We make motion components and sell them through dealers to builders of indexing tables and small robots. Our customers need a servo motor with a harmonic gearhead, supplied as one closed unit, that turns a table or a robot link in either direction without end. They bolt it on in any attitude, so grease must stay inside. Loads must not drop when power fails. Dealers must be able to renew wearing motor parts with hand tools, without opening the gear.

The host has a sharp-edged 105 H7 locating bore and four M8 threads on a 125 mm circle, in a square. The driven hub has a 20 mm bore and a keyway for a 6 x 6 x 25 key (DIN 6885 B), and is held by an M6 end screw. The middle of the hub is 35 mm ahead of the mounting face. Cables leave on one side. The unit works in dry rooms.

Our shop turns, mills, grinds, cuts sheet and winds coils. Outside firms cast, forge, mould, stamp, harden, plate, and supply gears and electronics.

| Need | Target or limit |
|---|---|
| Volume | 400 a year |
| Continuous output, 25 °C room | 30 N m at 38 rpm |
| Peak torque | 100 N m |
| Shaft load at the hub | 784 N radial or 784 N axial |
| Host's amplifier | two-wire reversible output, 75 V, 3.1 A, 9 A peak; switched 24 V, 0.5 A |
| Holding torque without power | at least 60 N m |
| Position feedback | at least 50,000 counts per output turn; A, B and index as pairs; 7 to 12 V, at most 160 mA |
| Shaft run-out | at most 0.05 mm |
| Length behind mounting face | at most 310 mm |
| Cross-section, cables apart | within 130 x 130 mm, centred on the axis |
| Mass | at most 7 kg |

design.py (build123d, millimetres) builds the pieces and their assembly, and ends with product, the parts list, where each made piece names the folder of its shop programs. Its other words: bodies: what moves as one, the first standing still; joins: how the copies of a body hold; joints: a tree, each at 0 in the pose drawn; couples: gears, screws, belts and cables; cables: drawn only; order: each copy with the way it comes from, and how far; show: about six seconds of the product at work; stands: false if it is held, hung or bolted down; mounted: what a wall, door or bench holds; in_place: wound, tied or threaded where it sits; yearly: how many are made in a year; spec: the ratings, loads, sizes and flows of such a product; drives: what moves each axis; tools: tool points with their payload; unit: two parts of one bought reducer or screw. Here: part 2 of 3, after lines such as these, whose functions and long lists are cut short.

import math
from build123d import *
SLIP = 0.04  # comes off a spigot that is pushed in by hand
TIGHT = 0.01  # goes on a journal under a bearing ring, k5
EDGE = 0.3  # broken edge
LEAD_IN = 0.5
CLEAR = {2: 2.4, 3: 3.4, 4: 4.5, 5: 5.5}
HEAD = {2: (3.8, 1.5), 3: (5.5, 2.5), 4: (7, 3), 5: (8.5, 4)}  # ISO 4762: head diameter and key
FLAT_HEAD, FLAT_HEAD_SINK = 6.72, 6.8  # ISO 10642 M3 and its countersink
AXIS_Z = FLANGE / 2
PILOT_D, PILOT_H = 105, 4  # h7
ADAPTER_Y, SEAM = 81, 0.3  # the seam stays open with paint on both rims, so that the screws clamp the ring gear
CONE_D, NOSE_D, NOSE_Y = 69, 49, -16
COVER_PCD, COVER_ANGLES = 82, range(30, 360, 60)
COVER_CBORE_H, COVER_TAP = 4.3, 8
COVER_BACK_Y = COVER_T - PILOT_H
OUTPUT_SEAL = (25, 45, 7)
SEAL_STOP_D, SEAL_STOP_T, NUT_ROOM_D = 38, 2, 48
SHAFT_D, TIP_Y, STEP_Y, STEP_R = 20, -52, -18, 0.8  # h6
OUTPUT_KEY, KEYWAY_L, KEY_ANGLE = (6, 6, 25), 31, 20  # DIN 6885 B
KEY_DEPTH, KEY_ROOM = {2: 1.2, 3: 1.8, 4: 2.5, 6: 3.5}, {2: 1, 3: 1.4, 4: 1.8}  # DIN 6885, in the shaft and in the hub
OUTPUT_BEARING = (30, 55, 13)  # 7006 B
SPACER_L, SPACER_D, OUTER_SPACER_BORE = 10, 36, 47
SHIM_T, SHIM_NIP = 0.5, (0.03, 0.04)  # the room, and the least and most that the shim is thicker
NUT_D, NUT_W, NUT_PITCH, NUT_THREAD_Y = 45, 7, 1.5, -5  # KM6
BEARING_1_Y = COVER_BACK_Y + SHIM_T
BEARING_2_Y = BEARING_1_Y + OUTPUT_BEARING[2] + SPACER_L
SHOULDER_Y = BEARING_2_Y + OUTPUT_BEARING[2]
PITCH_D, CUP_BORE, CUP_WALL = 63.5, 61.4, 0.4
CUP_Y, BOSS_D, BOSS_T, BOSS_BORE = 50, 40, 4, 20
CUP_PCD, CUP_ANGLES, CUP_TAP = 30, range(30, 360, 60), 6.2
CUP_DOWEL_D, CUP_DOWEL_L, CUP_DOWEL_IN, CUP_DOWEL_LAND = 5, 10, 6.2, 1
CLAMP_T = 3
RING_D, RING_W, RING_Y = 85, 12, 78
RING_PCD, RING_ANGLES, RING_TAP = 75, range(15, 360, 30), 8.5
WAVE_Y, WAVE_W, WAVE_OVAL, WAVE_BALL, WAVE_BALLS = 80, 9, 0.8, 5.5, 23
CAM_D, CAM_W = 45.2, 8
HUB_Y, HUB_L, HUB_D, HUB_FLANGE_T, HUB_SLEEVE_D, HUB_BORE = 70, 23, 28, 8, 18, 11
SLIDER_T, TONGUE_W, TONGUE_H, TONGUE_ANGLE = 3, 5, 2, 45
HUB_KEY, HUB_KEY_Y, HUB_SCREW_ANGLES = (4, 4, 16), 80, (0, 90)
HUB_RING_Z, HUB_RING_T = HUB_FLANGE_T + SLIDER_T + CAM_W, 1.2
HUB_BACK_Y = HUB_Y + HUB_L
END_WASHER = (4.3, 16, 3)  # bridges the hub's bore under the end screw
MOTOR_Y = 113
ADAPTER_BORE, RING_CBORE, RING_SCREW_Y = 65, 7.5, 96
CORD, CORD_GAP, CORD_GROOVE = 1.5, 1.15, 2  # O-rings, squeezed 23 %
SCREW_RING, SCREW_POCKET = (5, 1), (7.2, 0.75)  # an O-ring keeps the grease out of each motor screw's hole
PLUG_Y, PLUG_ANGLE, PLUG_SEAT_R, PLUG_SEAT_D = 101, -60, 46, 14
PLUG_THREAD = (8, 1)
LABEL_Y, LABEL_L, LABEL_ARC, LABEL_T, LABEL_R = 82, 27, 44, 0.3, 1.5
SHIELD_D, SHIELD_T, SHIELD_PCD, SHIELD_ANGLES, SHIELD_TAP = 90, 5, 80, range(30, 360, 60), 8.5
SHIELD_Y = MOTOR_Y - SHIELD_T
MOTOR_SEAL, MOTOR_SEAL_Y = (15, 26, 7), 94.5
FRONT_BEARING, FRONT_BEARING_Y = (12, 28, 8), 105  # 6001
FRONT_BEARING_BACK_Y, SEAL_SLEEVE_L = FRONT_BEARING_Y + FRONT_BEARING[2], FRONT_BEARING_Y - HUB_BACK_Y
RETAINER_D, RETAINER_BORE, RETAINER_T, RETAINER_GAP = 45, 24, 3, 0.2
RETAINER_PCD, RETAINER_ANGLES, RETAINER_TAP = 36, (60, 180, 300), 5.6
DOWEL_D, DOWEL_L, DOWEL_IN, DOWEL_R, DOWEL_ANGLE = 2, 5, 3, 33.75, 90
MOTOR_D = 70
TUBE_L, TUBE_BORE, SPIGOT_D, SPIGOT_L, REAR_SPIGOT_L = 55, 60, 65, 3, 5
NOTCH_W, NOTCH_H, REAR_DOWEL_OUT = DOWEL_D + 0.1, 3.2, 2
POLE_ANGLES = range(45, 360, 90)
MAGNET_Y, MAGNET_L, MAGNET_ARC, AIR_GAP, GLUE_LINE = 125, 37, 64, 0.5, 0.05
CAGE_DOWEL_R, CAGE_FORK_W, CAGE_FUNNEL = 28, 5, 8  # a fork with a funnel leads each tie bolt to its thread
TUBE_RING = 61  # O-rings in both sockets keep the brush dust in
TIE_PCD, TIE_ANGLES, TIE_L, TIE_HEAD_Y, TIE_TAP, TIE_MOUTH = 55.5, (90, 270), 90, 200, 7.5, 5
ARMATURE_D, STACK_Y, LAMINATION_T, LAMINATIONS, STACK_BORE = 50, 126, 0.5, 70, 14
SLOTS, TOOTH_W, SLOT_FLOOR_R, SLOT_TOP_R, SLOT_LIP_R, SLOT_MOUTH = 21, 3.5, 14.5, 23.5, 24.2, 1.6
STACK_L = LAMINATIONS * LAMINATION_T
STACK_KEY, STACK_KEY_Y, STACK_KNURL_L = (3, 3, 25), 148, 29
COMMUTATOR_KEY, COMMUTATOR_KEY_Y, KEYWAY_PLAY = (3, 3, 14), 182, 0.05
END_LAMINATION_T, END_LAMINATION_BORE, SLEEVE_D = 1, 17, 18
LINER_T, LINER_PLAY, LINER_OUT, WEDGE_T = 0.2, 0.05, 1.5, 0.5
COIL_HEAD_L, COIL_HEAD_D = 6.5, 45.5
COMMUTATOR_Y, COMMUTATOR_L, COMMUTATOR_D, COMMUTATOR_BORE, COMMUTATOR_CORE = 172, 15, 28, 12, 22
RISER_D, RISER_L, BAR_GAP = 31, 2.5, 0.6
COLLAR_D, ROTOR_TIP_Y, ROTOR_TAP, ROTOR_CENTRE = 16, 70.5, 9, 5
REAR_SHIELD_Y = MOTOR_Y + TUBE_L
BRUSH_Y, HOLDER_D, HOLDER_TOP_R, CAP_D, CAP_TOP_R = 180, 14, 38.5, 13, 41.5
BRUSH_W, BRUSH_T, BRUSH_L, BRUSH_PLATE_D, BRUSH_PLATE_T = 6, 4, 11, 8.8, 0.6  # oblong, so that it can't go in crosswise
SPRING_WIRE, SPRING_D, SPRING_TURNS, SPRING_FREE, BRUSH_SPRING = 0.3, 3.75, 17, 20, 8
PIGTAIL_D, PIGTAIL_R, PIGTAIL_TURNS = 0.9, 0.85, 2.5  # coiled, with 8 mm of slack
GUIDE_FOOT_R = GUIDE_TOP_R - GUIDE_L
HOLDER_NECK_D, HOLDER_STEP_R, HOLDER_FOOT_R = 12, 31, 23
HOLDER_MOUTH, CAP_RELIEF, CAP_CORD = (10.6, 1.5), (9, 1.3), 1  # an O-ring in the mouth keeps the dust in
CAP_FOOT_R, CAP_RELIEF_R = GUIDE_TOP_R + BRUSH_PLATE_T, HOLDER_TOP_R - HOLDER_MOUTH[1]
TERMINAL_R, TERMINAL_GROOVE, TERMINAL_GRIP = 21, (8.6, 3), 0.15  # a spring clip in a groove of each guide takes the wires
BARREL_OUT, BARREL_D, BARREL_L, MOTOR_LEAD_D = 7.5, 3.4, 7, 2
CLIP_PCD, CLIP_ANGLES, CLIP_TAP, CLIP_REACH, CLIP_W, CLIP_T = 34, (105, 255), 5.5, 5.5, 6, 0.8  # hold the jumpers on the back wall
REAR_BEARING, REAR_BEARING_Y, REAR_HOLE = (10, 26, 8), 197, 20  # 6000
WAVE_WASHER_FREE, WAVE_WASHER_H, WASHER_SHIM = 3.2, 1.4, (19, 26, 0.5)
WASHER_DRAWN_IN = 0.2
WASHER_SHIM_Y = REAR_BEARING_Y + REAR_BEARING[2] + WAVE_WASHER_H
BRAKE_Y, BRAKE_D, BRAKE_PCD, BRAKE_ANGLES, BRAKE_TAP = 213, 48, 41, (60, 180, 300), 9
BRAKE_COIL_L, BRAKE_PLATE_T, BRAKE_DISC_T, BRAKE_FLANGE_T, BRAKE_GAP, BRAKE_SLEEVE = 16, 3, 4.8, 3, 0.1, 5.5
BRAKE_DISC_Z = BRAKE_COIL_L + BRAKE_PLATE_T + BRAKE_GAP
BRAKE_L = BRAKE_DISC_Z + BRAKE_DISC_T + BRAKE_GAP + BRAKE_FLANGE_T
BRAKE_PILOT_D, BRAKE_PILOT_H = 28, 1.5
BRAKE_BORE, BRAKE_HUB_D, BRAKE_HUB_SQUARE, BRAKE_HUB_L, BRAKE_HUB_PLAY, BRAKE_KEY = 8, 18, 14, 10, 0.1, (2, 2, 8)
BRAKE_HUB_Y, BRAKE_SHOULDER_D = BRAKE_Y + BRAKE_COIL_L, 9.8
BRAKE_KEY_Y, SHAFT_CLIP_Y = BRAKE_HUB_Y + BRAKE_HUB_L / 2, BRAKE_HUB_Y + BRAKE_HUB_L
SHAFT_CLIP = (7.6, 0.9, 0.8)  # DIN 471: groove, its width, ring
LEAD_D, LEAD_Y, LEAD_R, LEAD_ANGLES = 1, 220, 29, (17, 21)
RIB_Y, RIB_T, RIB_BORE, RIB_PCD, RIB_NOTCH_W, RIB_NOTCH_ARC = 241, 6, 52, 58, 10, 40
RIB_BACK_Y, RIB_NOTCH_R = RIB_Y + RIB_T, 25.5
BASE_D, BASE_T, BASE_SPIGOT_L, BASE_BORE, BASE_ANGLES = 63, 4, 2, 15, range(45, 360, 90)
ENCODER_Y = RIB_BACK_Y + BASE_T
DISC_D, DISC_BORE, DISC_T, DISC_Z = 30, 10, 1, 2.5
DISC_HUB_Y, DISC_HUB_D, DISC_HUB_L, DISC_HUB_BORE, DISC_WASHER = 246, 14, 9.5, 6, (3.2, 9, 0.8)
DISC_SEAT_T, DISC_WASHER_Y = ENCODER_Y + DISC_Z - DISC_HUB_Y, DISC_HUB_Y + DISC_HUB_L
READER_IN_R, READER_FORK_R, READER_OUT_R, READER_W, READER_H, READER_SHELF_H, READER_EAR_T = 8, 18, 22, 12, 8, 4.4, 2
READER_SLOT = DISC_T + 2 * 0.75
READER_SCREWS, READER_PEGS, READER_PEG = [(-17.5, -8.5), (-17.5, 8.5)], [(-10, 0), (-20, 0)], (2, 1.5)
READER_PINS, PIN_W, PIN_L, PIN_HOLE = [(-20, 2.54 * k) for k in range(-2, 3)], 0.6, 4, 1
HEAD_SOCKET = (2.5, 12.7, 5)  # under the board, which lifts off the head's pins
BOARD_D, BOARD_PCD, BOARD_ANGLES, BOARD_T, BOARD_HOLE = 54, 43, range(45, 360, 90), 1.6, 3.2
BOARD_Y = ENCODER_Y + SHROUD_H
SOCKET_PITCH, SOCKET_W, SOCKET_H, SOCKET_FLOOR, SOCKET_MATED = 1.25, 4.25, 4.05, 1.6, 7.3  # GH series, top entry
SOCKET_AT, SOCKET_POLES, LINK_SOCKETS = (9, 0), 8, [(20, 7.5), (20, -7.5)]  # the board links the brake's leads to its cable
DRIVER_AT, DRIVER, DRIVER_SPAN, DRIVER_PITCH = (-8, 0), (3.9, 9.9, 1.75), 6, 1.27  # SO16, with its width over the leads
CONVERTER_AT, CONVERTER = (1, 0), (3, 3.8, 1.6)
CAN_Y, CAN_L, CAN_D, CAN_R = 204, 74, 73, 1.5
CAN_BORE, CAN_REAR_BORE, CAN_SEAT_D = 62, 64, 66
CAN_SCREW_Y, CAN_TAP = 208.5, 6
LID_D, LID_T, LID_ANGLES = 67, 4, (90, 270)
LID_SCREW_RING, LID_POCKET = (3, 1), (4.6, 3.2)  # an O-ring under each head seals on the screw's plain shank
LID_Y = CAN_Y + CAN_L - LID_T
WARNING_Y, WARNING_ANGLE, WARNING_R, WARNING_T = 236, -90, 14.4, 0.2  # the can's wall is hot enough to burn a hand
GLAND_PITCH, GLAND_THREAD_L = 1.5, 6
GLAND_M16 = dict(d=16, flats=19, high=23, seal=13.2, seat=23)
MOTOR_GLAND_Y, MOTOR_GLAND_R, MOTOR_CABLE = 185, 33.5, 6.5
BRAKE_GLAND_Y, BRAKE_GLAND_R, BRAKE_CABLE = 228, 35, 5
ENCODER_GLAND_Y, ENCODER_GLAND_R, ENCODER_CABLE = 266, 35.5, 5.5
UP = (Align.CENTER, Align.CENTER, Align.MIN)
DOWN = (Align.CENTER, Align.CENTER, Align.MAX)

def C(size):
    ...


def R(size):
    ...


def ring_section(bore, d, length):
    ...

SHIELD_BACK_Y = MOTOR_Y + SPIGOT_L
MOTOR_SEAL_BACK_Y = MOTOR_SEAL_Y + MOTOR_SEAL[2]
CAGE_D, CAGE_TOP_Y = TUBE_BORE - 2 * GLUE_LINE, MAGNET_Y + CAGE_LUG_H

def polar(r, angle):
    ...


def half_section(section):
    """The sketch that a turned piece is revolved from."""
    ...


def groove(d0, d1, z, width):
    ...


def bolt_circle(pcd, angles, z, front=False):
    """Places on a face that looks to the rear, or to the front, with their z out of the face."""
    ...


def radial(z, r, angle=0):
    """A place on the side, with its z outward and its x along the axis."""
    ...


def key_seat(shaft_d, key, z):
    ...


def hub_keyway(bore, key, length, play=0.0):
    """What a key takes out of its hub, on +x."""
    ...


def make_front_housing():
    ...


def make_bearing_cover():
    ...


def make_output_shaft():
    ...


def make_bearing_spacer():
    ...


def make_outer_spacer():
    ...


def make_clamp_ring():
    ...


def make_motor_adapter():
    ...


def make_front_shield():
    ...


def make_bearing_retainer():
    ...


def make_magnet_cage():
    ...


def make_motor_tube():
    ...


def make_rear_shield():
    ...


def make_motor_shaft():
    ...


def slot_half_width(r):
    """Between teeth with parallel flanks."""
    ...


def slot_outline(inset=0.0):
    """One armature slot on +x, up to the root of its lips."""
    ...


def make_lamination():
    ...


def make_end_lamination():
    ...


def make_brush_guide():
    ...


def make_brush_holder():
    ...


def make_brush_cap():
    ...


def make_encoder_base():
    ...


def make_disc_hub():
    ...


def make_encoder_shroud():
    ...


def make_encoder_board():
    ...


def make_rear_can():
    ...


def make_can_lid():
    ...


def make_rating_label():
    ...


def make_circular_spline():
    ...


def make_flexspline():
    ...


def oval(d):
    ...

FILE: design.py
def make_flexible_bearing():
    outside, race = CUP_BORE - 0.1, 1.6
    a, b = oval((outside + CAM_D) / 2)
    with BuildPart() as bearing:
        with BuildSketch():
            for d, mode in ((outside, Mode.ADD), (outside - 2 * race, Mode.SUBTRACT), (CAM_D + 2 * race, Mode.ADD), (CAM_D, Mode.SUBTRACT)):
                Ellipse(*oval(d), mode=mode)
        extrude(amount=WAVE_W)
        with Locations(*[(x * a, y * b, WAVE_W / 2) for x, y in (polar(1, 360 * (k + 0.5) / WAVE_BALLS) for k in range(WAVE_BALLS))]):
            Sphere(WAVE_BALL / 2)
    return bearing.part


def make_wave_cam():
    with BuildPart() as cam:
        with BuildSketch():
            Ellipse(*oval(CAM_D))
            Circle(HUB_SLEEVE_D / 2 + 0.3, mode=Mode.SUBTRACT)
        extrude(amount=CAM_W)
        Box(HUB_D + 2, TONGUE_W, TONGUE_H + 0.2, rotation=(0, 0, TONGUE_ANGLE + 90), align=UP, mode=Mode.SUBTRACT)
    return cam.part


def make_coupling_slider():
    with BuildPart() as slider:
        Cylinder(HUB_D / 2, SLIDER_T, align=UP)
        Box(HUB_D - 1, TONGUE_W, TONGUE_H, rotation=(0, 0, TONGUE_ANGLE), align=DOWN)
        with Locations((0, 0, SLIDER_T)):
            Box(HUB_D - 1, TONGUE_W, TONGUE_H, rotation=(0, 0, TONGUE_ANGLE + 90), align=UP)
        Hole(HUB_SLEEVE_D / 2 + 0.3)
    return slider.part


def make_coupling_hub():
    with BuildPart() as hub:
        Cylinder(HUB_D / 2, HUB_FLANGE_T, align=UP)
        with Locations((0, 0, HUB_FLANGE_T)):
            Box(HUB_D + 2, TONGUE_W, TONGUE_H + 0.2, rotation=(0, 0, TONGUE_ANGLE), align=DOWN, mode=Mode.SUBTRACT)
        Cylinder(HUB_SLEEVE_D / 2, HUB_L, align=UP)
        revolve(groove(HUB_SLEEVE_D - 1, HUB_D, HUB_RING_Z, HUB_RING_T), Axis.Z, mode=Mode.SUBTRACT)
        Hole(HUB_BORE / 2)
        add(hub_keyway(HUB_BORE, HUB_KEY, HUB_L), mode=Mode.SUBTRACT)
        with Locations(*[radial(HUB_FLANGE_T / 2, 0, a) for a in HUB_SCREW_ANGLES]):
            Cylinder(4 / 2, HUB_D / 2, align=UP, mode=Mode.SUBTRACT)
    return hub.part


def make_coupling_retainer():
    with BuildPart() as ring:
        revolve(groove(HUB_SLEEVE_D - 1, HUB_SLEEVE_D + 6, 0, HUB_RING_T), Axis.Z, 335)
    return ring.part


# Bought: motor parts

def make_magnet():
    with BuildPart() as magnet:
        revolve(Rot(0, 0, -MAGNET_ARC / 2) * groove(ARMATURE_D + 2 * AIR_GAP, CAGE_D, 0, MAGNET_L), Axis.Z, MAGNET_ARC)
    return magnet.part


def make_slot_liner():
    with BuildPart() as liner:
        with BuildSketch():
            Polygon(*slot_outline(LINER_PLAY), align=None)
            Polygon(*slot_outline(LINER_PLAY + LINER_T), align=None, mode=Mode.SUBTRACT)
        extrude(amount=STACK_L + 2 * LINER_OUT)
    return liner.part


def make_slot_wedge():
    wide = slot_half_width(SLOT_TOP_R)
    narrow = wide - (wide - SLOT_MOUTH / 2) * WEDGE_T / (SLOT_LIP_R - SLOT_TOP_R)
    with BuildPart() as wedge:
        with BuildSketch():
            Polygon((SLOT_TOP_R, -wide), (SLOT_TOP_R + WEDGE_T, -narrow), (SLOT_TOP_R + WEDGE_T, narrow), (SLOT_TOP_R, wide), align=None)
        extrude(amount=STACK_L + 2 * LINER_OUT)
    return wedge.part


LASHING_Y, LASHING_L = COMMUTATOR_Y - 2.5, 2


def make_winding():
    front, back, neck = -LINER_OUT - 0.2, STACK_L + LINER_OUT + 0.2, COMMUTATOR_Y - STACK_Y
    with BuildPart() as winding:
        with BuildSketch(Plane.XY.offset(front)):
            with PolarLocations(0, SLOTS):
                Polygon(*slot_outline(LINER_PLAY + LINER_T), align=None)
        extrude(amount=back - front)
        revolve(half_section([(SLEEVE_D, front), (SLEEVE_D, front - COIL_HEAD_L, R(3)), (COIL_HEAD_D, front - COIL_HEAD_L, R(6)), (COIL_HEAD_D, front)]), Axis.Z)
        revolve(half_section([(SLEEVE_D, back), (COIL_HEAD_D, back), (COIL_HEAD_D, back + COIL_HEAD_L, R(6)), (RISER_D - 1, back + COIL_HEAD_L), (RISER_D - 1, neck),
                              (COMMUTATOR_CORE + 2, neck), (SLEEVE_D, back + COIL_HEAD_L / 2)]), Axis.Z)
    return winding.part


def make_lashing():
    with BuildPart() as band:
        revolve(half_section([(RISER_D - 1, 0), (RISER_D + 2, 0, R(0.8)), (RISER_D + 2, LASHING_L, R(0.8)), (RISER_D - 1, LASHING_L)]), Axis.Z)
    return band.part


def make_commutator_bars():
    with BuildPart() as bars:
        revolve(half_section([(COMMUTATOR_CORE, 0), (RISER_D, 0), (RISER_D, RISER_L), (COMMUTATOR_D, RISER_L), (COMMUTATOR_D, COMMUTATOR_L), (COMMUTATOR_CORE, COMMUTATOR_L)]), Axis.Z)
        with PolarLocations(COMMUTATOR_D / 2 - 1.5, SLOTS):  # undercut mica
            Box(RISER_D, BAR_GAP, COMMUTATOR_L, align=(Align.MIN, Align.CENTER, Align.MIN), mode=Mode.SUBTRACT)
    return bars.part


def make_commutator_core():
    with BuildPart() as core:
        revolve(half_section([(COMMUTATOR_BORE, 0, C(EDGE)), (COMMUTATOR_CORE, 0), (COMMUTATOR_CORE, COMMUTATOR_L), (COMMUTATOR_BORE, COMMUTATOR_L)]), Axis.Z)
        add(hub_keyway(COMMUTATOR_BORE, COMMUTATOR_KEY, COMMUTATOR_L, KEYWAY_PLAY), mode=Mode.SUBTRACT)
    return core.part


def helix_wire(d, r, turns, low, high):
    with BuildPart() as wire:
        with BuildLine():
            path = Helix((high - low) / turns, high - low, r, center=(0, 0, low))
        with BuildSketch(Plane(origin=path @ 0, z_dir=path % 0)):
            Circle(d / 2)
        sweep(is_frenet=True)
    return wire.part


BRUSH_BACK_Z, RIVET_H = BRUSH_PLATE_T + BRUSH_SPRING, 0.8


def make_brush_plate():
    with BuildPart() as plate:
        Cylinder(BRUSH_PLATE_D / 2, BRUSH_PLATE_T, align=UP)
        Cylinder(SPRING_D / 2 - SPRING_WIRE - 0.05, BRUSH_PLATE_T + RIVET_H, align=UP)  # centres the spring and takes the lead
    return plate.part


def make_brush_spring():
    return helix_wire(SPRING_WIRE, (SPRING_D - SPRING_WIRE) / 2, SPRING_TURNS, BRUSH_PLATE_T + SPRING_WIRE / 2, BRUSH_BACK_Z - SPRING_WIRE / 2)


def make_brush_lead():
    return helix_wire(PIGTAIL_D, PIGTAIL_R, PIGTAIL_TURNS, BRUSH_PLATE_T + RIVET_H + PIGTAIL_D / 2 - 0.05, BRUSH_BACK_Z - PIGTAIL_D / 2 + 0.05)


def make_brush_carbon():
    with BuildPart() as carbon:
        with Locations((0, 0, BRUSH_BACK_Z)):
            Box(BRUSH_W, BRUSH_T, BRUSH_L + 1, align=UP)
        chamfer(carbon.edges().filter_by(Axis.Z), EDGE)
        with Locations(Pos(0, 0, CAP_FOOT_R) * Rot(0, 90, 0)):  # bedded in on the commutator
            Cylinder(COMMUTATOR_D / 2, 2 * BRUSH_W, mode=Mode.SUBTRACT)
    return carbon.part


def make_brush_terminal():
    """An open spring ring, drawn closer than the groove that it grips, with a crimp barrel for a wire at each end."""
    inner, strip, width = TERMINAL_GROOVE[0] / 2 - TERMINAL_GRIP, 0.4, TERMINAL_GROOVE[1] - 0.2
    with BuildPart() as terminal:
        with BuildSketch():
            Circle(inner + strip)
            Rectangle(BARREL_OUT, 2 * strip, align=(Align.MAX, Align.CENTER))
            Circle(inner, mode=Mode.SUBTRACT)
            Rectangle(2 * inner, 1.7 * inner, align=(Align.MIN, Align.CENTER), mode=Mode.SUBTRACT)
        extrude(amount=width / 2, both=True)
        with Locations(Pos(-BARREL_OUT, 0, 0) * Rot(90, 0, 0)):
            Cylinder(BARREL_D / 2, BARREL_L)
            Hole(MOTOR_LEAD_D / 2)
    return terminal.part


def make_jumper_clip():
    with BuildPart() as clip:
        with BuildSketch(Plane.XZ):
            with Locations((CLIP_REACH, 0)):
                Rectangle(CLIP_REACH + CLIP_W / 2, 2 * CLIP_T, align=(Align.MAX, Align.MIN))
            with Locations((CLIP_REACH, CLIP_T + MOTOR_LEAD_D / 2)):
                Circle(CLIP_T + MOTOR_LEAD_D / 2)
                Circle(MOTOR_LEAD_D / 2, mode=Mode.SUBTRACT)
        extrude(amount=CLIP_W / 2, both=True)
        Hole(BOARD_HOLE / 2)
    return clip.part



def make_brake_body():
    recess = BRAKE_PILOT_H + 0.5
    with BuildPart() as body:
        revolve(half_section([(BRAKE_PILOT_D, 0, C(LEAD_IN)), (BRAKE_D, 0, C(LEAD_IN)), (BRAKE_D, BRAKE_COIL_L), (REAR_HOLE, BRAKE_COIL_L), (REAR_HOLE, recess), (BRAKE_PILOT_D, recess)]), Axis.Z)
        revolve(groove(REAR_HOLE, BRAKE_D, BRAKE_L - BRAKE_FLANGE_T, BRAKE_FLANGE_T), Axis.Z)
        with Locations(*bolt_circle(BRAKE_PCD, BRAKE_ANGLES, 0)):
            Cylinder(BRAKE_SLEEVE / 2, BRAKE_L, align=UP)
            Hole(BOARD_HOLE / 2)
        with Locations(*[radial(LEAD_Y - BRAKE_Y, BRAKE_D / 2, a) for a in LEAD_ANGLES]):  # where the leads come out
            Hole(LEAD_D / 2 + 0.1, 2)
    return body.part


def make_brake_plate():
    with BuildPart() as plate:
        revolve(groove(REAR_HOLE, BRAKE_D - 3, BRAKE_COIL_L, BRAKE_PLATE_T), Axis.Z)
        with Locations(*bolt_circle(BRAKE_PCD, BRAKE_ANGLES, 0)):
            Hole(BRAKE_SLEEVE / 2 + BRAKE_GAP)
    return plate.part


def make_brake_disc():
    with BuildPart() as disc:
        with BuildSketch(Plane.XY.offset(BRAKE_DISC_Z)):
            Circle((BRAKE_PCD - BRAKE_SLEEVE) / 2 - 1)
            RectangleRounded(BRAKE_HUB_SQUARE + BRAKE_HUB_PLAY, BRAKE_HUB_SQUARE + BRAKE_HUB_PLAY, 1, mode=Mode.SUBTRACT)
        extrude(amount=BRAKE_DISC_T)
    return disc.part


def make_brake_hub():
    with BuildPart() as hub:
        revolve(half_section([(BRAKE_BORE, 0, C(0.2)), (BRAKE_HUB_D, 0), (BRAKE_HUB_D, BRAKE_HUB_L, C(1)), (BRAKE_BORE, BRAKE_HUB_L)]), Axis.Z)
        Box(BRAKE_HUB_SQUARE, BRAKE_HUB_SQUARE, BRAKE_HUB_L, align=UP, mode=Mode.INTERSECT)
        add(hub_keyway(BRAKE_BORE, BRAKE_KEY, BRAKE_HUB_L), mode=Mode.SUBTRACT)
    return hub.part


def make_code_disc():
    with BuildPart() as disc:
        revolve(half_section([(DISC_BORE, 0, C(EDGE)), (DISC_D, 0), (DISC_D, DISC_T), (DISC_BORE, DISC_T)]), Axis.Z)
    return disc.part


def make_read_head():
    with BuildPart() as head:
        with BuildSketch():
            SlotCenterPoint((READER_SCREWS[0][0], 0), READER_SCREWS[0], 5)
        extrude(amount=READER_EAR_T)
        with Locations((-READER_IN_R, 0, 0)):
            Box(READER_FORK_R - READER_IN_R, READER_W, READER_H, align=(Align.MAX, Align.CENTER, Align.MIN))
            Box(READER_OUT_R - READER_IN_R, READER_W, READER_SHELF_H, align=(Align.MAX, Align.CENTER, Align.MIN))
        with Locations((0, 0, DISC_Z + DISC_T / 2)):  # the disc runs between lamp and detector
            Box(DISC_D + 2, READER_W, READER_SLOT, mode=Mode.SUBTRACT)
        with Locations(*READER_SCREWS):
            Hole(CLEAR[2] / 2)
        with Locations(*READER_PEGS):
            Cylinder((READER_PEG[0] - SLIP) / 2, READER_PEG[1], align=DOWN)
        with Locations(*[(x, y, READER_SHELF_H) for x, y in READER_PINS]):
            Box(PIN_W, PIN_W, PIN_L, align=UP)
    return head.part


def make_head_socket():
    with BuildPart() as socket:
        with Locations(READER_PINS[2]):
            Box(*HEAD_SOCKET, align=DOWN)
        with Locations(*READER_PINS):
            Box(PIN_W, PIN_W, BOARD_T + 1, align=UP)  # tails
        with Locations(*[(x, y, -HEAD_SOCKET[2]) for x, y in READER_PINS]):
            Box(PIN_W, PIN_W, PIN_L + 0.5, align=UP, mode=Mode.SUBTRACT)
    return socket.part


def make_board_plug(poles):
    length = (poles + 1) * SOCKET_PITCH
    with BuildPart() as plug:
        with Locations((0, 0, SOCKET_FLOOR)):
            Box(SOCKET_W - 1.4, length, SOCKET_MATED - SOCKET_FLOOR, align=UP)
            Box(SOCKET_W / 2, length / 2, SOCKET_MATED - SOCKET_FLOOR, align=(Align.MIN, Align.CENTER, Align.MIN))  # its latch keys it
    return plug.part


def make_board_socket(poles):
    with BuildPart() as socket:
        Box(SOCKET_W, (poles + 1) * SOCKET_PITCH + 2, SOCKET_H, align=UP)
        add(make_board_plug(poles), mode=Mode.SUBTRACT)
    return socket.part


def make_line_driver():
    with BuildPart() as driver:
        Box(*DRIVER, align=UP)
        with Locations(*[(0, DRIVER_PITCH * (k - 3.5), 0) for k in range(8)]):
            Box(DRIVER_SPAN, 0.4, 0.2, align=UP)  # leads
    return driver.part


def make_voltage_converter():
    with BuildPart() as converter:
        Box(*CONVERTER, align=UP)
    return converter.part


# Bought: standard parts

def make_cap_screw(d, length):
    head, key = HEAD[d]
    with BuildPart() as screw:
        revolve(half_section([(0, -length), (d, -length, C(0.12 * d)), (d, 0), (head, 0), (head, d, C(0.09 * d)), (0, d)]), Axis.Z)
        with BuildSketch(Plane.XY.offset(d)):
            RegularPolygon(key / 2, 6, major_radius=False)
        extrude(amount=-0.55 * d, mode=Mode.SUBTRACT)
    return screw.part


def make_countersunk_screw(length):
    with BuildPart() as screw:
        revolve(half_section([(0, -length), (3, -length, C(0.3)), (3, (3 - FLAT_HEAD) / 2), (FLAT_HEAD, 0), (0, 0)]), Axis.Z)
        with BuildSketch():
            RegularPolygon(1, 6, major_radius=False)
        extrude(amount=-1.3, mode=Mode.SUBTRACT)
    return screw.part


def make_set_screw(d, length):
    with BuildPart() as screw:
        revolve(half_section([(0, -length), (d, -length, C(0.12 * d)), (d, 0), (0, 0)]), Axis.Z)
        with BuildSketch():
            RegularPolygon(d / 4, 6, major_radius=False)
        extrude(amount=-0.39 * length, mode=Mode.SUBTRACT)
    return screw.part


def make_washer(bore, d, t):
    with BuildPart() as washer:
        revolve(groove(bore, d, 0, t), Axis.Z)
    return washer.part


def make_dowel(d, length):
    with BuildPart() as pin:
        Cylinder(d / 2, length, align=UP)
        chamfer(pin.edges().filter_by(GeomType.CIRCLE), d / 10)
    return pin.part


def make_diamond_pin():
    """A round shank that is pressed in, and a head that is relieved to two lands on y. The clamp ring shuts it in."""
    slope = math.tan(math.radians(60))
    long = (math.sqrt(CUP_DOWEL_D**2 - CUP_DOWEL_LAND**2) + CUP_DOWEL_LAND * slope) / 2
    with BuildPart() as pin:
        revolve(half_section([(0, 0), (CUP_DOWEL_D + TIGHT, 0, C(LEAD_IN)), (CUP_DOWEL_D + TIGHT, CUP_DOWEL_IN), (CUP_DOWEL_D, CUP_DOWEL_IN), (CUP_DOWEL_D, CUP_DOWEL_L, C(LEAD_IN)), (0, CUP_DOWEL_L)]), Axis.Z)
        with BuildSketch(Plane.XY.offset(CUP_DOWEL_IN)):
            Circle(CUP_DOWEL_D)
            Polygon((long / slope, 0), (0, long), (-long / slope, 0), (0, -long), align=None, mode=Mode.SUBTRACT)
        extrude(amount=CUP_DOWEL_L - CUP_DOWEL_IN, mode=Mode.SUBTRACT)
    return pin.part


def make_key(width, height, length, round_ends=True):
    with BuildPart() as key:
        with BuildSketch():
            (SlotOverall if round_ends else Rectangle)(length, width)
        extrude(amount=height)
        if not round_ends:
            chamfer(key.edges().filter_by(Axis.X), EDGE)
    return key.part


def make_inner_ring(bore, d, w):
    land = bore + 0.32 * (d - bore)
    with BuildPart() as ring:
        revolve(half_section([(bore, 0, C(EDGE)), (land, 0), (land, w), (bore, w, C(EDGE))]), Axis.Z)
        with Locations((0, 0, w / 2)):
            Torus((bore + d) / 4, 0.14 * (d - bore) + 0.02, mode=Mode.SUBTRACT)
    return ring.part


def make_outer_ring(bore, d, w):
    land, lip = d - 0.32 * (d - bore), bore + 0.32 * (d - bore) + 0.6
    with BuildPart() as ring:
        revolve(half_section([(land, 0), (d, 0, C(EDGE)), (d, w, C(EDGE)), (land, w)]), Axis.Z)
        for z in (0.3, w - 0.7):
            revolve(groove(lip, land + 0.5, z, 0.4), Axis.Z)
        with Locations((0, 0, w / 2)):
            Torus((bore + d) / 4, 0.14 * (d - bore))
    return ring.part


def make_angular_inner_ring(bore, d, w):
    """Its high shoulder is at z = 0."""
    high, low = bore + 0.38 * (d - bore), bore + 0.26 * (d - bore)
    with BuildPart() as ring:
        revolve(half_section([(bore, 0, C(1)), (high, 0), (high, w / 2), (low, w / 2), (low, w), (bore, w, C(LEAD_IN))]), Axis.Z)
        with Locations((0, 0, w / 2)):
            Torus((bore + d) / 4, 0.14 * (d - bore) + 0.02, mode=Mode.SUBTRACT)
    return ring.part


def make_angular_outer_ring(bore, d, w):
    high, low = d - 0.38 * (d - bore), d - 0.26 * (d - bore)
    with BuildPart() as ring:
        revolve(half_section([(low, 0), (d, 0, C(LEAD_IN)), (d, w, C(1)), (high, w), (high, w / 2), (low, w / 2)]), Axis.Z)
        with Locations((0, 0, w / 2)):
            Torus((bore + d) / 4, 0.14 * (d - bore))
    return ring.part


def make_seal_sleeve():
    with BuildPart() as sleeve:
        revolve(half_section(ring_section(FRONT_BEARING[0], MOTOR_SEAL[0], SEAL_SLEEVE_L)), Axis.Z)
    return sleeve.part


def make_locknut():
    with BuildPart() as nut:
        revolve(half_section([(OUTPUT_BEARING[0], 0), (NUT_D, 0, C(LEAD_IN)), (NUT_D, NUT_W - 2), (NUT_D - 7.5, NUT_W), (OUTPUT_BEARING[0], NUT_W)]), Axis.Z)
        with PolarLocations(NUT_D / 2, 4):
            Box(4, 5, NUT_W, align=UP, mode=Mode.SUBTRACT)
    return nut.part


def make_lip_seal(shaft, d, w, dust_lip):
    r, h = shaft / 2, (d - shaft) / 2
    case = [(0.95, 0), (1, 0.07), (1, 0.9), (0.93, 1), (0.76, 1), (0.72, 0.95), (0.72, 0.28)]
    lip = [(0.3, 0.28), (0.25, 0.42), (0.3, 0.56), (0.3, 0.76), (0.36, 0.8), (0.36, 0.88), (0.3, 0.95), (0.23, 0.95), (0, 0.72), (0.205, 0.28)]
    lip += [(0, 0.16), (0, 0.08), (0.25, 0.14), (0.4, 0)] if dust_lip else [(0.22, 0)]
    with BuildPart() as seal:
        with BuildSketch(Plane.XZ):
            Polygon(*[(r + a * h, b * w) for a, b in case], *[(r + a * w, b * w) for a, b in lip], align=None)
            with Locations((r + 0.34 * w, 0.66 * w)):
                Circle(0.07 * w)  # garter spring
        revolve(axis=Axis.Z)
    return seal.part


def make_o_ring(bore, cord=CORD):
    with BuildPart() as ring:
        Torus((bore + cord) / 2, cord / 2)
    return ring.part


def make_wave_washer():
    rise = (WAVE_WASHER_H + WASHER_DRAWN_IN - 0.3) / 2
    rims = [Edge.make_spline([(*polar(d / 2, a), rise + rise * math.cos(math.radians(3 * a))) for a in range(0, 360, 10)], periodic=True) for d in (21.4, 25.6)]
    with BuildPart() as washer:
        extrude(Face.make_surface_from_curves(*rims), amount=0.3, dir=(0, 0, 1))
    return washer.part


def make_shaft_circlip():
    inner = SHAFT_CLIP[0] / 2
    with BuildPart() as ring:
        with BuildSketch():
            with Locations((0, 0.3)):
                Circle(inner + 1.2)
            with Locations(*[polar(inner + 1.6, a) for a in (-115, -65)]):
                Circle(1.6)
                Circle(0.6, mode=Mode.SUBTRACT)
            Circle(inner, mode=Mode.SUBTRACT)
            Rectangle(1.8, 2 * inner, align=(Align.CENTER, Align.MAX), mode=Mode.SUBTRACT)
        extrude(amount=SHAFT_CLIP[2])
    return ring.part


def make_grease_plug():
    d = PLUG_THREAD[0]
    with BuildPart() as plug:
        revolve(half_section([(0, -8), (d, -8, C(0.7)), (d, -1.5), (d - 1.6, -1.5), (d - 1.6, 0), (12, 0), (12, 3, C(LEAD_IN)), (0, 3)]), Axis.Z)
        with BuildSketch(Plane.XY.offset(3)):
            RegularPolygon(2, 6, major_radius=False)
        extrude(amount=-4, mode=Mode.SUBTRACT)
    return plug.part


GLAND_RING, GLAND_HEX = 1, 5


def hexagon(flats, z, high):
    with BuildPart() as bar:
        revolve(half_section([(0, z), (1.16 * flats, z), (1.16 * flats, z + high, C(0.07 * flats)), (0, z + high)]), Axis.Z)
        with BuildSketch(Plane.XY.offset(z)):
            RegularPolygon(flats / 2, 6, major_radius=False)
        extrude(amount=high, mode=Mode.INTERSECT)
    return bar.part


def make_gland_body(d, flats, high, seal, seat):
    with BuildPart() as body:
        add(hexagon(flats, GLAND_RING, GLAND_HEX - GLAND_RING))
        revolve(half_section([(0, -GLAND_THREAD_L), (d, -GLAND_THREAD_L, C(0.7)), (d, 0.66 * high), (0, 0.66 * high)]), Axis.Z)
        with Locations((0, 0, 0.66 * high)):
            CounterBoreHole(seal / 2 - 1.2, seal / 2, 0.66 * high - GLAND_HEX)
    return body.part


def make_gland_ring(d, flats, **_):
    return make_washer(d, flats, GLAND_RING)


def make_gland_seal(cable, high, seal, **_):
    with BuildPart() as sleeve:
        revolve(half_section([(cable, GLAND_HEX), (seal, GLAND_HEX), (seal, 0.7 * high), (seal - 2.5, 0.93 * high), (cable, 0.93 * high)]), Axis.Z)
    return sleeve.part


def make_gland_nut(d, flats, high, seal, seat):
    low = GLAND_HEX + 1
    with BuildPart() as nut:
        add(hexagon(flats, low, 0.7 * high - low))
        revolve(half_section([(0, low), (0.97 * flats, low), (0.97 * flats, high, R(0.24 * flats)), (0, high)]), Axis.Z)
        revolve(half_section([(0, low), (d, low), (d, 0.67 * high), (seal, 0.7 * high), (seal - 2.5, 0.93 * high), (seal - 4, 0.93 * high), (seal - 4, high), (0, high)]), Axis.Z, mode=Mode.SUBTRACT)
    return nut.part

def make_nylon_plug(body, nose, pins, ear):
    """A crimp housing along x with its wire end at the origin; body and nose are length, width, height."""
    along = (Align.MIN, Align.CENTER, Align.CENTER)
    with BuildPart() as plug:
        Box(*body, align=along)
        with Locations((body[0], 0, 0)):
            Box(*nose, align=along)
        chamfer([e for e in plug.edges().filter_by(Axis.X) if e.center().X > body[0] and e.center().Z > 0], 1)  # keys it
        with Locations((3, 0, 0)):  # mounting ears
            Box(1.5, body[1] / 2, body[2] + 2 * ear, align=along)
        with Locations(*[(3, 0, side * (body[2] / 2 + ear - 0.6)) for side in (-1, 1)]):
            Box(7, body[1] / 2, 1.2, align=along)
        for x in (0, body[0] + nose[0]):
            with Locations(*[Pos(x, y, z) * Rot(0, 90, 0) for y, z in pins]):
                Cylinder(1.2, 12, mode=Mode.SUBTRACT)
    return plug.part


def make_marker_sleeve():
    with BuildPart() as sleeve:
        revolve(groove(MOTOR_CABLE, MOTOR_CABLE + 2, -9, 18), Axis.Z)
    return sleeve.part


def make_warning_label():
    """A triangle that follows the can's wall."""
    with BuildPart() as label:
        revolve(Rot(0, 0, -45) * groove(CAN_D, CAN_D + 2 * WARNING_T, -WARNING_R - 1, 2 * WARNING_R + 2), Axis.Z, 90)
        with BuildSketch(radial(0, CAN_D / 4)) as outline:
            Polygon(*[polar(WARNING_R, a) for a in (0, 120, 240)], align=None)
            fillet(outline.vertices(), LABEL_R)
        extrude(amount=CAN_D / 2, mode=Mode.INTERSECT)
    return label.part


def make_cable_tie(d, high):
    """Drawn tight round strands of diameter d that lie one above the other."""
    with BuildPart() as tie:
        with BuildSketch():
            SlotOverall(high + 2, d + 2, rotation=90)
            SlotOverall(high, d, rotation=90, mode=Mode.SUBTRACT)
        extrude(amount=1.25, both=True)
        with Locations((d / 2 + 0.5, 0, 0)):
            Box(3.5, 4.5, 4.5, align=(Align.MIN, Align.CENTER, Align.CENTER))
    return tie.part


# Places in the product

AXIS = Location(Plane((0, 0, AXIS_Z), x_dir=(1, 0, 0), z_dir=(0, 1, 0)))


def at(y, angle=0):
    return AXIS * Pos(0, 0, y) * Rot(0, 0, angle)


def spot(y, r=0, angle=0):
    return list((at(y, angle) * Pos(r, 0, 0)).position)


def outward(angle):
    return list(Vector(spot(0, 1, angle)) - Vector(spot(0)))


def lying(start, toward):
    """x runs from start toward the other point, z stays upward."""
    along = (Vector(toward) - Vector(start)).normalized()
    return Location(Plane(start, x_dir=along, z_dir=along.cross(Vector(0, 0, 1).cross(along))))


def wire(d, finish, stops):
    """A cable through places, each with the way that it runs there."""
    return {"d": d, "finish": finish, "through": [["frame", [round(v, 2) for v in p], [round(v, 3) for v in Vector(w).normalized()]] for p, w in stops]}


def cable(d, finish, points, first=None, last=None):
    steps = [Vector(b) - Vector(a) for a, b in zip(points, points[1:])]
    return wire(d, finish, zip(points, [first or steps[0], *(a / a.length**2 + b / b.length**2 for a, b in zip(steps, steps[1:])), last or steps[-1]]))


def coil(centre, radii, heights, start, sweep):
    """Loops of cable, anticlockwise from above where sweep is positive; radius and height change evenly on the way."""
    steps = round(abs(sweep) / 45)
    mix = lambda pair, k: pair[0] + (pair[1] - pair[0]) * k / steps
    return [(*(c + v for c, v in zip(centre, polar(mix(radii, k), mix((start, start + sweep), k)))), mix(heights, k)) for k in range(steps + 1)]


FRONT, REAR, SIDE = (0, -1, 0), (0, 1, 0), (1, 0, 0)


def place(x, y, station):
    return list((at(station) * Pos(x, y, 0)).position)


def along_ring(station, r, angle, way, length):
    """In and out of a barrel or clip that lies along a circle; way is 1 where the angle grows."""
    return [(list((at(station, angle) * Pos(r, way * s, 0)).position), outward(angle + 90 * way)) for s in length]


def motor_lead(way, colour):
    """From the cable's jacket to the terminal of the nearer brush guide."""
    start, bend = place(MOTOR_GLAND_R - 3.5, way * 1.1, MOTOR_GLAND_Y), spot(MOTOR_GLAND_Y + 1.5, 21.6, way * 22.5)
    return wire(MOTOR_LEAD_D, colour, [(start, outward(180)), (bend, Vector(outward(way * 109)) + (0, 0.2, 0)), *along_ring(BRUSH_Y + BARREL_OUT, TERMINAL_R, way * POLE_ANGLES[0], way, (-BARREL_L / 2, -0.2))])


def jumper(way, r):
    """Links two opposite brush guides, through a clip on the back wall; the two cross at different radii."""
    start, barrels, wall = way * POLE_ANGLES[0], BRUSH_Y + BARREL_OUT, REAR_BEARING_Y - CLIP_T - MOTOR_LEAD_D / 2
    return wire(MOTOR_LEAD_D, "red plastic", [
        *along_ring(barrels, TERMINAL_R, start, way, (0.2, BARREL_L / 2)), *along_ring(wall, CLIP_PCD / 2 + CLIP_REACH, way * CLIP_ANGLES[0], way, (-CLIP_W / 2, CLIP_W / 2)),
        *along_ring(wall, r, way * 145, way, [0]), (spot(wall - 3.5, r, 180), Vector(outward(-90 * way)) + (0, -0.5, 0)), *along_ring(barrels, TERMINAL_R, start + 180, way, (-BARREL_L / 2, -0.2))])


PLUG_TOP_Y, LOOP_R = BOARD_Y + BOARD_T + SOCKET_MATED, 3.5


def pole(socket, poles, k):
    return socket[0], socket[1] + (k - (poles - 1) / 2) * SOCKET_PITCH


def brake_wire(side, k, colour):
    """From the coil (side 1) or the brake cable (side -1), through the rib's notch and past the board, down into a plug."""
    angle = side * LEAD_ANGLES[k]
    if side > 0:
        start = [(spot(LEAD_Y, BRAKE_D / 2 - 1.5, angle), outward(angle)), (spot(LEAD_Y, BRAKE_D / 2, angle), outward(angle)), (spot(LEAD_Y + 5, LEAD_R, angle), REAR)]
    else:
        y = 0.6 - 1.2 * k
        start = [(place(BRAKE_GLAND_R - 1, y, BRAKE_GLAND_Y), outward(180)), (place(BRAKE_GLAND_R - 4, y, BRAKE_GLAND_Y), outward(180)), (place(BRAKE_D / 2 + 2.5, y, BRAKE_GLAND_Y + 4.5), REAR)]
    socket = LINK_SOCKETS[side < 0]
    up, down = Vector(spot(PLUG_TOP_Y, LEAD_R, angle)), Vector(place(*pole(socket, 2, k if side > 0 else 1 - k), PLUG_TOP_Y))
    return wire(LEAD_D, colour, [*start, (spot(RIB_BACK_Y, LEAD_R, angle), REAR), (up, REAR), ((up + down) / 2 + Vector(REAR) * LOOP_R, down - up), (down, FRONT)])


def encoder_core(k, colour):
    """From the cable's jacket in a slack bow down into the plug."""
    x, y = pole(SOCKET_AT, SOCKET_POLES, k)
    start = place(ENCODER_GLAND_R - GLAND_THREAD_L, 0.45 * y, ENCODER_GLAND_Y + 0.45 * (-1) ** k)
    return wire(LEAD_D, colour, [(start, outward(180)), (place(x + LOOP_R, y, PLUG_TOP_Y + LOOP_R), outward(180)), (place(x, y, PLUG_TOP_Y), FRONT)])


def through_gland(y, r, gland, inside=GLAND_THREAD_L):
    return [spot(y, x) for x in (r - inside, r + gland["high"] - 4, r + gland["high"] - 3)]


def into(plug):
    return [list((plug * Pos(x, 0, 0)).position) for x in (-2, 0)]


MOTOR_PLUG = lying((81, 105, 15), (65, 89, 7))
BRAKE_PLUG = lying((111, 122, 8.5), (85, 96, 8.5))
ENCODER_PLUG = lying((-8, 238, 8), (16, 246, 8))
MOTOR_CABLE_END, MARKER_AT, MARKER_WAY = (96, 122, 17), (151, 158, 10), (15, 12, -2)
MOTOR_COIL = [(70, 188, 53), (84, 198, 47), (103, 208, 37), (124, 205, 31), (140, 182, 28), (138, 154, 27), (118, 134, 24), (99, 134, 26), (83, 148, 29), (77, 176, 31), (86, 199, 31),
              (104, 208, 29), (125, 201, 24), (137, 170, 21), (122, 150, 20), (103, 149, 20), (88, 161, 20), (86, 190, 21), (106, 212, 22), (133, 224, 20), (162, 214, 18), (172, 192, 12),
              (165, 171, 9), MARKER_AT, (136, 146, 13), (118, 134, 16), MOTOR_CABLE_END]
BRAKE_COIL = [(71, 230, 50), (82, 239, 37), (88, 250, 23), *coil((103, 207), (56, 47), (14, 8), 80, -675), *coil((103, 207), (48, 60), (6.5, 2.5), 80, -450), (150, 168, 3), (132, 144, 5)]
ENCODER_COIL = [(68, 269, 53), (79, 278, 43), (78, 300, 21), *coil((22, 315), (48, 48), (17, 3), 10, 900), (-35, 289, 3), (-47, 262, 4), (-29, 237, 7)]
MOTOR_TIES, ENCODER_TIE = [((118, 134, 20), (1, 0.6, 0)), ((103.5, 208, 33), (1, 0.1, 0))], ((69.3, 323.3, 11.4), (-0.2, 1, 0))


def round_cable(point, way):
    return Location(Plane(point, x_dir=Vector(way).cross(Vector(0, 0, 1)), z_dir=way))


if __name__ == "__main__":
    output_inner, output_outer = make_angular_inner_ring(*OUTPUT_BEARING), make_angular_outer_ring(*OUTPUT_BEARING)
    screw_m4x10, screw_m4x12, screw_m4x25, screw_m5x12 = (make_cap_screw(*size) for size in ((4, 10), (4, 12), (4, 25), (5, 12)))
    screw_m3x6, screw_m3x10, screw_m3x16, screw_m3x35 = (make_cap_screw(3, length) for length in (6, 10, 16, 35))
    tie_bolt, screw_m2x6, hub_screw = make_cap_screw(4, TIE_L), make_cap_screw(2, 6), make_set_screw(4, 6)
    sunk_m3x8, sunk_m3x40, sunk = make_countersunk_screw(8), make_countersunk_screw(40), (FLAT_HEAD_SINK - FLAT_HEAD) / 2
    magnet, lamination, end_lamination, liner, wedge = make_magnet(), make_lamination(), make_end_lamination(), make_slot_liner(), make_slot_wedge()
    dowel, screw_ring, tube_ring = make_dowel(DOWEL_D, DOWEL_L), make_o_ring(*SCREW_RING), make_o_ring(TUBE_RING)
    guide, holder, cap, cap_ring = make_brush_guide(), make_brush_holder(), make_brush_cap(), make_o_ring(CAP_RELIEF[0], CAP_CORD)
    brush_plate, brush_spring, brush_lead, brush_carbon = make_brush_plate(), make_brush_spring(), make_brush_lead(), make_brush_carbon()
    terminal, jumper_clip, link_socket, link_plug = make_brush_terminal(), make_jumper_clip(), make_board_socket(2), make_board_plug(2)
    back_to_back = [at(BEARING_1_Y), at(SHOULDER_Y) * Rot(180, 0, 0)]
    clips = [at(REAR_BEARING_Y, a) * Pos(CLIP_PCD / 2, 0, 0) * Rot(180, 0, 0) for a in CLIP_ANGLES]
    on_board = at(BOARD_Y + BOARD_T)
    gland_body, gland_ring, gland_nut = make_gland_body(**GLAND_M16), make_gland_ring(**GLAND_M16), make_gland_nut(**GLAND_M16)
    cable_tie, lid_screw_ring = make_cable_tie(MOTOR_CABLE, 14.5), make_o_ring(*LID_SCREW_RING)
    brushes = [AXIS * radial(BRUSH_Y, CAP_FOOT_R, a) * Rot(180, 0, 0) for a in POLE_ANGLES]
    large_glands = [AXIS * radial(MOTOR_GLAND_Y, MOTOR_GLAND_R), AXIS * radial(BRAKE_GLAND_Y, BRAKE_GLAND_R)]
    small_gland = AXIS * radial(ENCODER_GLAND_Y, ENCODER_GLAND_R)
    output = at(0, KEY_ANGLE)
    assembly = Compound(children=[
        at(0) * make_front_housing(),  # Front housing-1
        at(0) * make_bearing_cover(),  # Bearing cover-1
        *[AXIS * p * screw_m4x10 for p in bolt_circle(COVER_PCD, COVER_ANGLES, COVER_CBORE_H - PILOT_H, front=True)],  # Cover screw
        at(NOSE_Y) * make_lip_seal(*OUTPUT_SEAL, True),  # Output seal-1
        at(COVER_BACK_Y - SHIM_NIP[0]) * make_washer(NUT_ROOM_D, OUTPUT_BEARING[1] - 0.2, SHIM_T + SHIM_NIP[0]),  # Preload shim-1
        at(COVER_BACK_Y + CORD_GAP / 2) * make_o_ring(OUTPUT_BEARING[1]),  # Cover O-ring-1
        output * make_output_shaft(),  # Output shaft-1
        output * key_seat(SHAFT_D, OUTPUT_KEY, TIP_Y + OUTPUT_KEY[2] / 2) * make_key(*OUTPUT_KEY, False),  # Output key-1
        *[p * output_inner for p in back_to_back],  # Output bearing inner ring
        *[p * output_outer for p in back_to_back],  # Output bearing outer ring
        at(BEARING_2_Y - SPACER_L) * make_bearing_spacer(),  # Bearing spacer-1
        at(BEARING_2_Y - SPACER_L) * make_outer_spacer(),  # Outer spacer-1
        at(BEARING_1_Y - NUT_W) * make_locknut(),  # Locknut-1
        at(CUP_Y, KEY_ANGLE) * make_flexspline(),  # Flexspline-1
        output * Pos(CUP_PCD / 2, 0, CUP_Y - CUP_DOWEL_IN) * make_diamond_pin(),  # Cup dowel-1
        at(CUP_Y + BOSS_T, KEY_ANGLE) * make_clamp_ring(),  # Clamp ring-1
        *[output * p * screw_m5x12 for p in bolt_circle(CUP_PCD, CUP_ANGLES, CUP_Y + BOSS_T + CLAMP_T)],  # Cup screw
        at(RING_Y) * make_circular_spline(),  # Circular spline-1
        at(ADAPTER_Y - SEAM + CORD_GAP / 2) * make_o_ring(RING_D),  # Housing O-ring-1
        at(ADAPTER_Y) * make_motor_adapter(),  # Motor adapter-1
        *[AXIS * p * screw_m4x25 for p in bolt_circle(RING_PCD, RING_ANGLES, RING_SCREW_Y)],  # Ring gear screw
        AXIS * radial(PLUG_Y, PLUG_SEAT_R, PLUG_ANGLE) * make_washer(8.2, 11.5, 1),  # Plug ring-1
        AXIS * radial(PLUG_Y, PLUG_SEAT_R + 1, PLUG_ANGLE) * make_grease_plug(),  # Grease plug-1
        at(LABEL_Y) * make_rating_label(),  # Rating label-1
        at(WAVE_Y) * make_flexible_bearing(),  # Wave generator bearing-1
        at(WAVE_Y + WAVE_W - CAM_W) * make_wave_cam(),  # Wave generator cam-1
        at(HUB_Y + HUB_FLANGE_T) * make_coupling_slider(),  # Coupling slider-1
        at(HUB_Y) * make_coupling_hub(),  # Coupling hub-1
        at(HUB_Y + HUB_RING_Z) * make_coupling_retainer(),  # Coupling retainer-1
        AXIS * key_seat(HUB_BORE, HUB_KEY, HUB_KEY_Y) * make_key(*HUB_KEY),  # Hub key-1
        AXIS * radial(HUB_Y + HUB_FLANGE_T / 2, HUB_BORE / 2 - KEY_DEPTH[4] + HUB_KEY[1] + 6, HUB_SCREW_ANGLES[0]) * hub_screw,  # Hub set screw-1
        AXIS * radial(HUB_Y + HUB_FLANGE_T / 2, HUB_BORE / 2 + 6, HUB_SCREW_ANGLES[1]) * hub_screw,  # Hub set screw-2
        at(HUB_Y - END_WASHER[2]) * make_washer(*END_WASHER),  # End washer-1
        at(HUB_Y - END_WASHER[2]) * Rot(180, 0, 0) * screw_m4x10,  # End screw-1
        at(SHIELD_Y) * make_front_shield(),  # Front shield-1
        at(SHIELD_Y + SHIELD_T / 2) * make_o_ring(SHIELD_D - CORD_GAP - CORD),  # Shield O-ring-1
        *[AXIS * p * screw_m4x12 for p in bolt_circle(SHIELD_PCD, SHIELD_ANGLES, MOTOR_Y)],  # Motor screw
        *[AXIS * p * screw_ring for p in bolt_circle(SHIELD_PCD, SHIELD_ANGLES, SHIELD_Y - SCREW_POCKET[1] / 2)],  # Screw O-ring
        at(MOTOR_SEAL_BACK_Y) * Rot(180, 0, 0) * make_lip_seal(*MOTOR_SEAL, False),  # Motor seal-1
        at(FRONT_BEARING_Y) * make_inner_ring(*FRONT_BEARING),  # Front bearing inner ring-1
        at(FRONT_BEARING_Y) * make_outer_ring(*FRONT_BEARING),  # Front bearing outer ring-1
        at(FRONT_BEARING_BACK_Y) * make_bearing_retainer(),  # Bearing retainer-1
        *[AXIS * p * sunk_m3x8 for p in bolt_circle(RETAINER_PCD, RETAINER_ANGLES, FRONT_BEARING_BACK_Y + RETAINER_T - sunk)],  # Retainer screw
        at(HUB_BACK_Y) * make_seal_sleeve(),  # Seal sleeve-1
        at(MOTOR_Y - DOWEL_IN, DOWEL_ANGLE) * Pos(DOWEL_R, 0, 0) * dowel,  # Tube dowel-1
        AXIS * radial(REAR_SHIELD_Y - REAR_DOWEL_OUT, MOTOR_D / 2 - DOWEL_L, DOWEL_ANGLE) * dowel,  # Tube dowel-2
        at(SHIELD_BACK_Y - DOWEL_IN) * Pos(CAGE_DOWEL_R, 0, 0) * dowel,  # Tube dowel-3
        at(SHIELD_BACK_Y) * make_magnet_cage(),  # Magnet cage-1
        at(MOTOR_Y) * make_motor_tube(),  # Motor tube-1
        *[at(y) * tube_ring for y in (SHIELD_BACK_Y + CORD_GAP / 2, REAR_SHIELD_Y - REAR_SPIGOT_L - CORD_GAP / 2)],  # Tube O-ring
        *[at(MAGNET_Y, a) * magnet for a in POLE_ANGLES],  # Stator magnet
        at(ROTOR_TIP_Y) * make_motor_shaft(),  # Motor shaft-1
        *[at(STACK_Y + k * LAMINATION_T) * lamination for k in range(LAMINATIONS)],  # Lamination
        *[at(y) * end_lamination for y in (STACK_Y - END_LAMINATION_T, STACK_Y + STACK_L)],  # End lamination
        at(SHIELD_BACK_Y) * make_washer(COLLAR_D + 2 * GLUE_LINE, SLEEVE_D, STACK_Y - END_LAMINATION_T - SHIELD_BACK_Y),  # Front insulating sleeve-1
        at(STACK_Y + STACK_L + END_LAMINATION_T) * make_washer(STACK_BORE, SLEEVE_D, COMMUTATOR_Y - STACK_Y - STACK_L - END_LAMINATION_T),  # Rear insulating sleeve-1
        AXIS * key_seat(STACK_BORE, STACK_KEY, STACK_KEY_Y) * make_key(*STACK_KEY),  # Stack key-1
        AXIS * key_seat(COMMUTATOR_BORE, COMMUTATOR_KEY, COMMUTATOR_KEY_Y) * make_key(*COMMUTATOR_KEY),  # Commutator key-1
        *[at(STACK_Y - LINER_OUT, 360 * k / SLOTS) * liner for k in range(SLOTS)],  # Slot liner
        *[at(STACK_Y - LINER_OUT, 360 * k / SLOTS) * wedge for k in range(SLOTS)],  # Slot wedge
        at(STACK_Y) * make_winding(),  # Armature winding-1
        at(LASHING_Y) * make_lashing(),  # Lashing-1
        at(COMMUTATOR_Y) * make_commutator_bars(),  # Commutator bars-1
        at(COMMUTATOR_Y) * make_commutator_core(),  # Commutator core-1
        at(REAR_BEARING_Y) * make_inner_ring(*REAR_BEARING),  # Rear bearing inner ring-1
        at(REAR_BEARING_Y) * make_outer_ring(*REAR_BEARING),  # Rear bearing outer ring-1
        at(REAR_BEARING_Y + REAR_BEARING[2]) * make_wave_washer(),  # Wave washer-1
        at(WASHER_SHIM_Y) * make_washer(WASHER_SHIM[0], WASHER_SHIM[1] - 0.1, WASHER_SHIM[2]),  # Washer shim-1
        at(REAR_SHIELD_Y) * make_rear_shield(),  # Rear shield-1
        *[AXIS * p * tie_bolt for p in bolt_circle(TIE_PCD, TIE_ANGLES, TIE_HEAD_Y)],  # Tie bolt
        *[AXIS * radial(BRUSH_Y, GUIDE_FOOT_R, a) * guide for a in POLE_ANGLES],  # Brush guide
        *[AXIS * radial(BRUSH_Y, HOLDER_STEP_R, a) * holder for a in POLE_ANGLES],  # Brush holder
        *[AXIS * radial(BRUSH_Y, CAP_FOOT_R, a) * cap for a in POLE_ANGLES],  # Brush cap
        *[AXIS * radial(BRUSH_Y, CAP_RELIEF_R + CAP_RELIEF[1] / 2, a) * cap_ring for a in POLE_ANGLES],  # Cap O-ring
        *[p * brush_plate for p in brushes],  # Brush plate
        *[p * brush_spring for p in brushes],  # Brush spring
        *[p * brush_lead for p in brushes],  # Brush lead
        *[p * brush_carbon for p in brushes],  # Brush carbon
        *[AXIS * radial(BRUSH_Y, TERMINAL_R, a) * terminal for a in POLE_ANGLES],  # Brush terminal
        *[p * jumper_clip for p in clips],  # Jumper clip
        *[p * Pos(0, 0, 2 * CLIP_T) * screw_m3x6 for p in clips],  # Clip screw
        at(BRAKE_Y) * make_brake_body(),  # Brake body-1
        at(BRAKE_Y) * make_brake_plate(),  # Brake plate-1
        at(BRAKE_Y) * make_brake_disc(),  # Brake disc-1
        at(BRAKE_HUB_Y) * make_brake_hub(),  # Brake hub-1
        AXIS * key_seat(BRAKE_BORE, BRAKE_KEY, BRAKE_KEY_Y) * make_key(*BRAKE_KEY),  # Brake key-1
        at(SHAFT_CLIP_Y) * make_shaft_circlip(),  # Shaft circlip-1
        *[AXIS * p * screw_m3x35 for p in bolt_circle(BRAKE_PCD, BRAKE_ANGLES, BRAKE_Y + BRAKE_L)],  # Brake screw
        at(RIB_BACK_Y) * make_encoder_base(),  # Encoder base-1
        *[AXIS * p * screw_m3x10 for p in bolt_circle(RIB_PCD, BASE_ANGLES, ENCODER_Y)],  # Base screw
        at(DISC_HUB_Y) * make_disc_hub(),  # Disc hub-1
        at(ENCODER_Y + DISC_Z) * make_code_disc(),  # Code disc-1
        at(DISC_WASHER_Y) * make_washer(*DISC_WASHER),  # Disc washer-1
        at(DISC_WASHER_Y + DISC_WASHER[2]) * make_cap_screw(3, 8),  # Disc screw-1
        at(ENCODER_Y) * make_read_head(),  # Encoder read head-1
        *[at(ENCODER_Y + READER_EAR_T) * Pos(*p) * screw_m2x6 for p in READER_SCREWS],  # Read head screw
        at(ENCODER_Y) * make_encoder_shroud(),  # Encoder shroud-1
        at(BOARD_Y) * make_encoder_board(),  # Encoder board-1
        at(BOARD_Y) * make_head_socket(),  # Head socket-1
        *[AXIS * p * screw_m3x16 for p in bolt_circle(BOARD_PCD, BOARD_ANGLES, BOARD_Y + BOARD_T)],  # Board screw
        on_board * Pos(*SOCKET_AT) * make_board_socket(SOCKET_POLES),  # Board socket-1
        on_board * Pos(*SOCKET_AT) * make_board_plug(SOCKET_POLES),  # Board plug-1
        *[on_board * Pos(*p) * link_socket for p in LINK_SOCKETS],  # Link socket
        *[on_board * Pos(*p) * link_plug for p in LINK_SOCKETS],  # Link plug
        on_board * Pos(*DRIVER_AT) * make_line_driver(),  # Line driver-1
        on_board * Pos(*CONVERTER_AT) * make_voltage_converter(),  # Voltage converter-1
        at(CAN_Y) * make_rear_can(),  # Rear can-1
        at(WARNING_Y, WARNING_ANGLE) * make_warning_label(),  # Warning label-1
        at(BRAKE_Y + CORD_GAP / 2) * make_o_ring(CAN_SEAT_D - 2 * CORD),  # Can O-ring-1
        *[AXIS * radial(CAN_SCREW_Y, CAN_D / 2 - sunk, a) * sunk_m3x8 for a in POLE_ANGLES],  # Can screw
        at(LID_Y) * make_can_lid(),  # Can lid-1
        at(LID_Y + LID_T / 2) * make_o_ring(LID_D - CORD_GAP - CORD),  # Lid O-ring-1
        *[AXIS * p * sunk_m3x40 for p in bolt_circle(RIB_PCD, LID_ANGLES, LID_Y + LID_T - sunk)],  # Lid screw
        *[AXIS * p * lid_screw_ring for p in bolt_circle(RIB_PCD, LID_ANGLES, LID_Y + LID_T - LID_POCKET[1] + LID_SCREW_RING[1] / 2)],  # Lid screw O-ring
        *[p * gland_body for p in large_glands],  # Large gland body
        *[p * gland_ring for p in large_glands],  # Large gland ring
        *[p * gland_nut for p in large_glands],  # Large gland nut
        large_glands[0] * make_gland_seal(MOTOR_CABLE, **GLAND_M16),  # Motor gland seal-1
        large_glands[1] * make_gland_seal(BRAKE_CABLE, **GLAND_M16),  # Brake gland seal-1
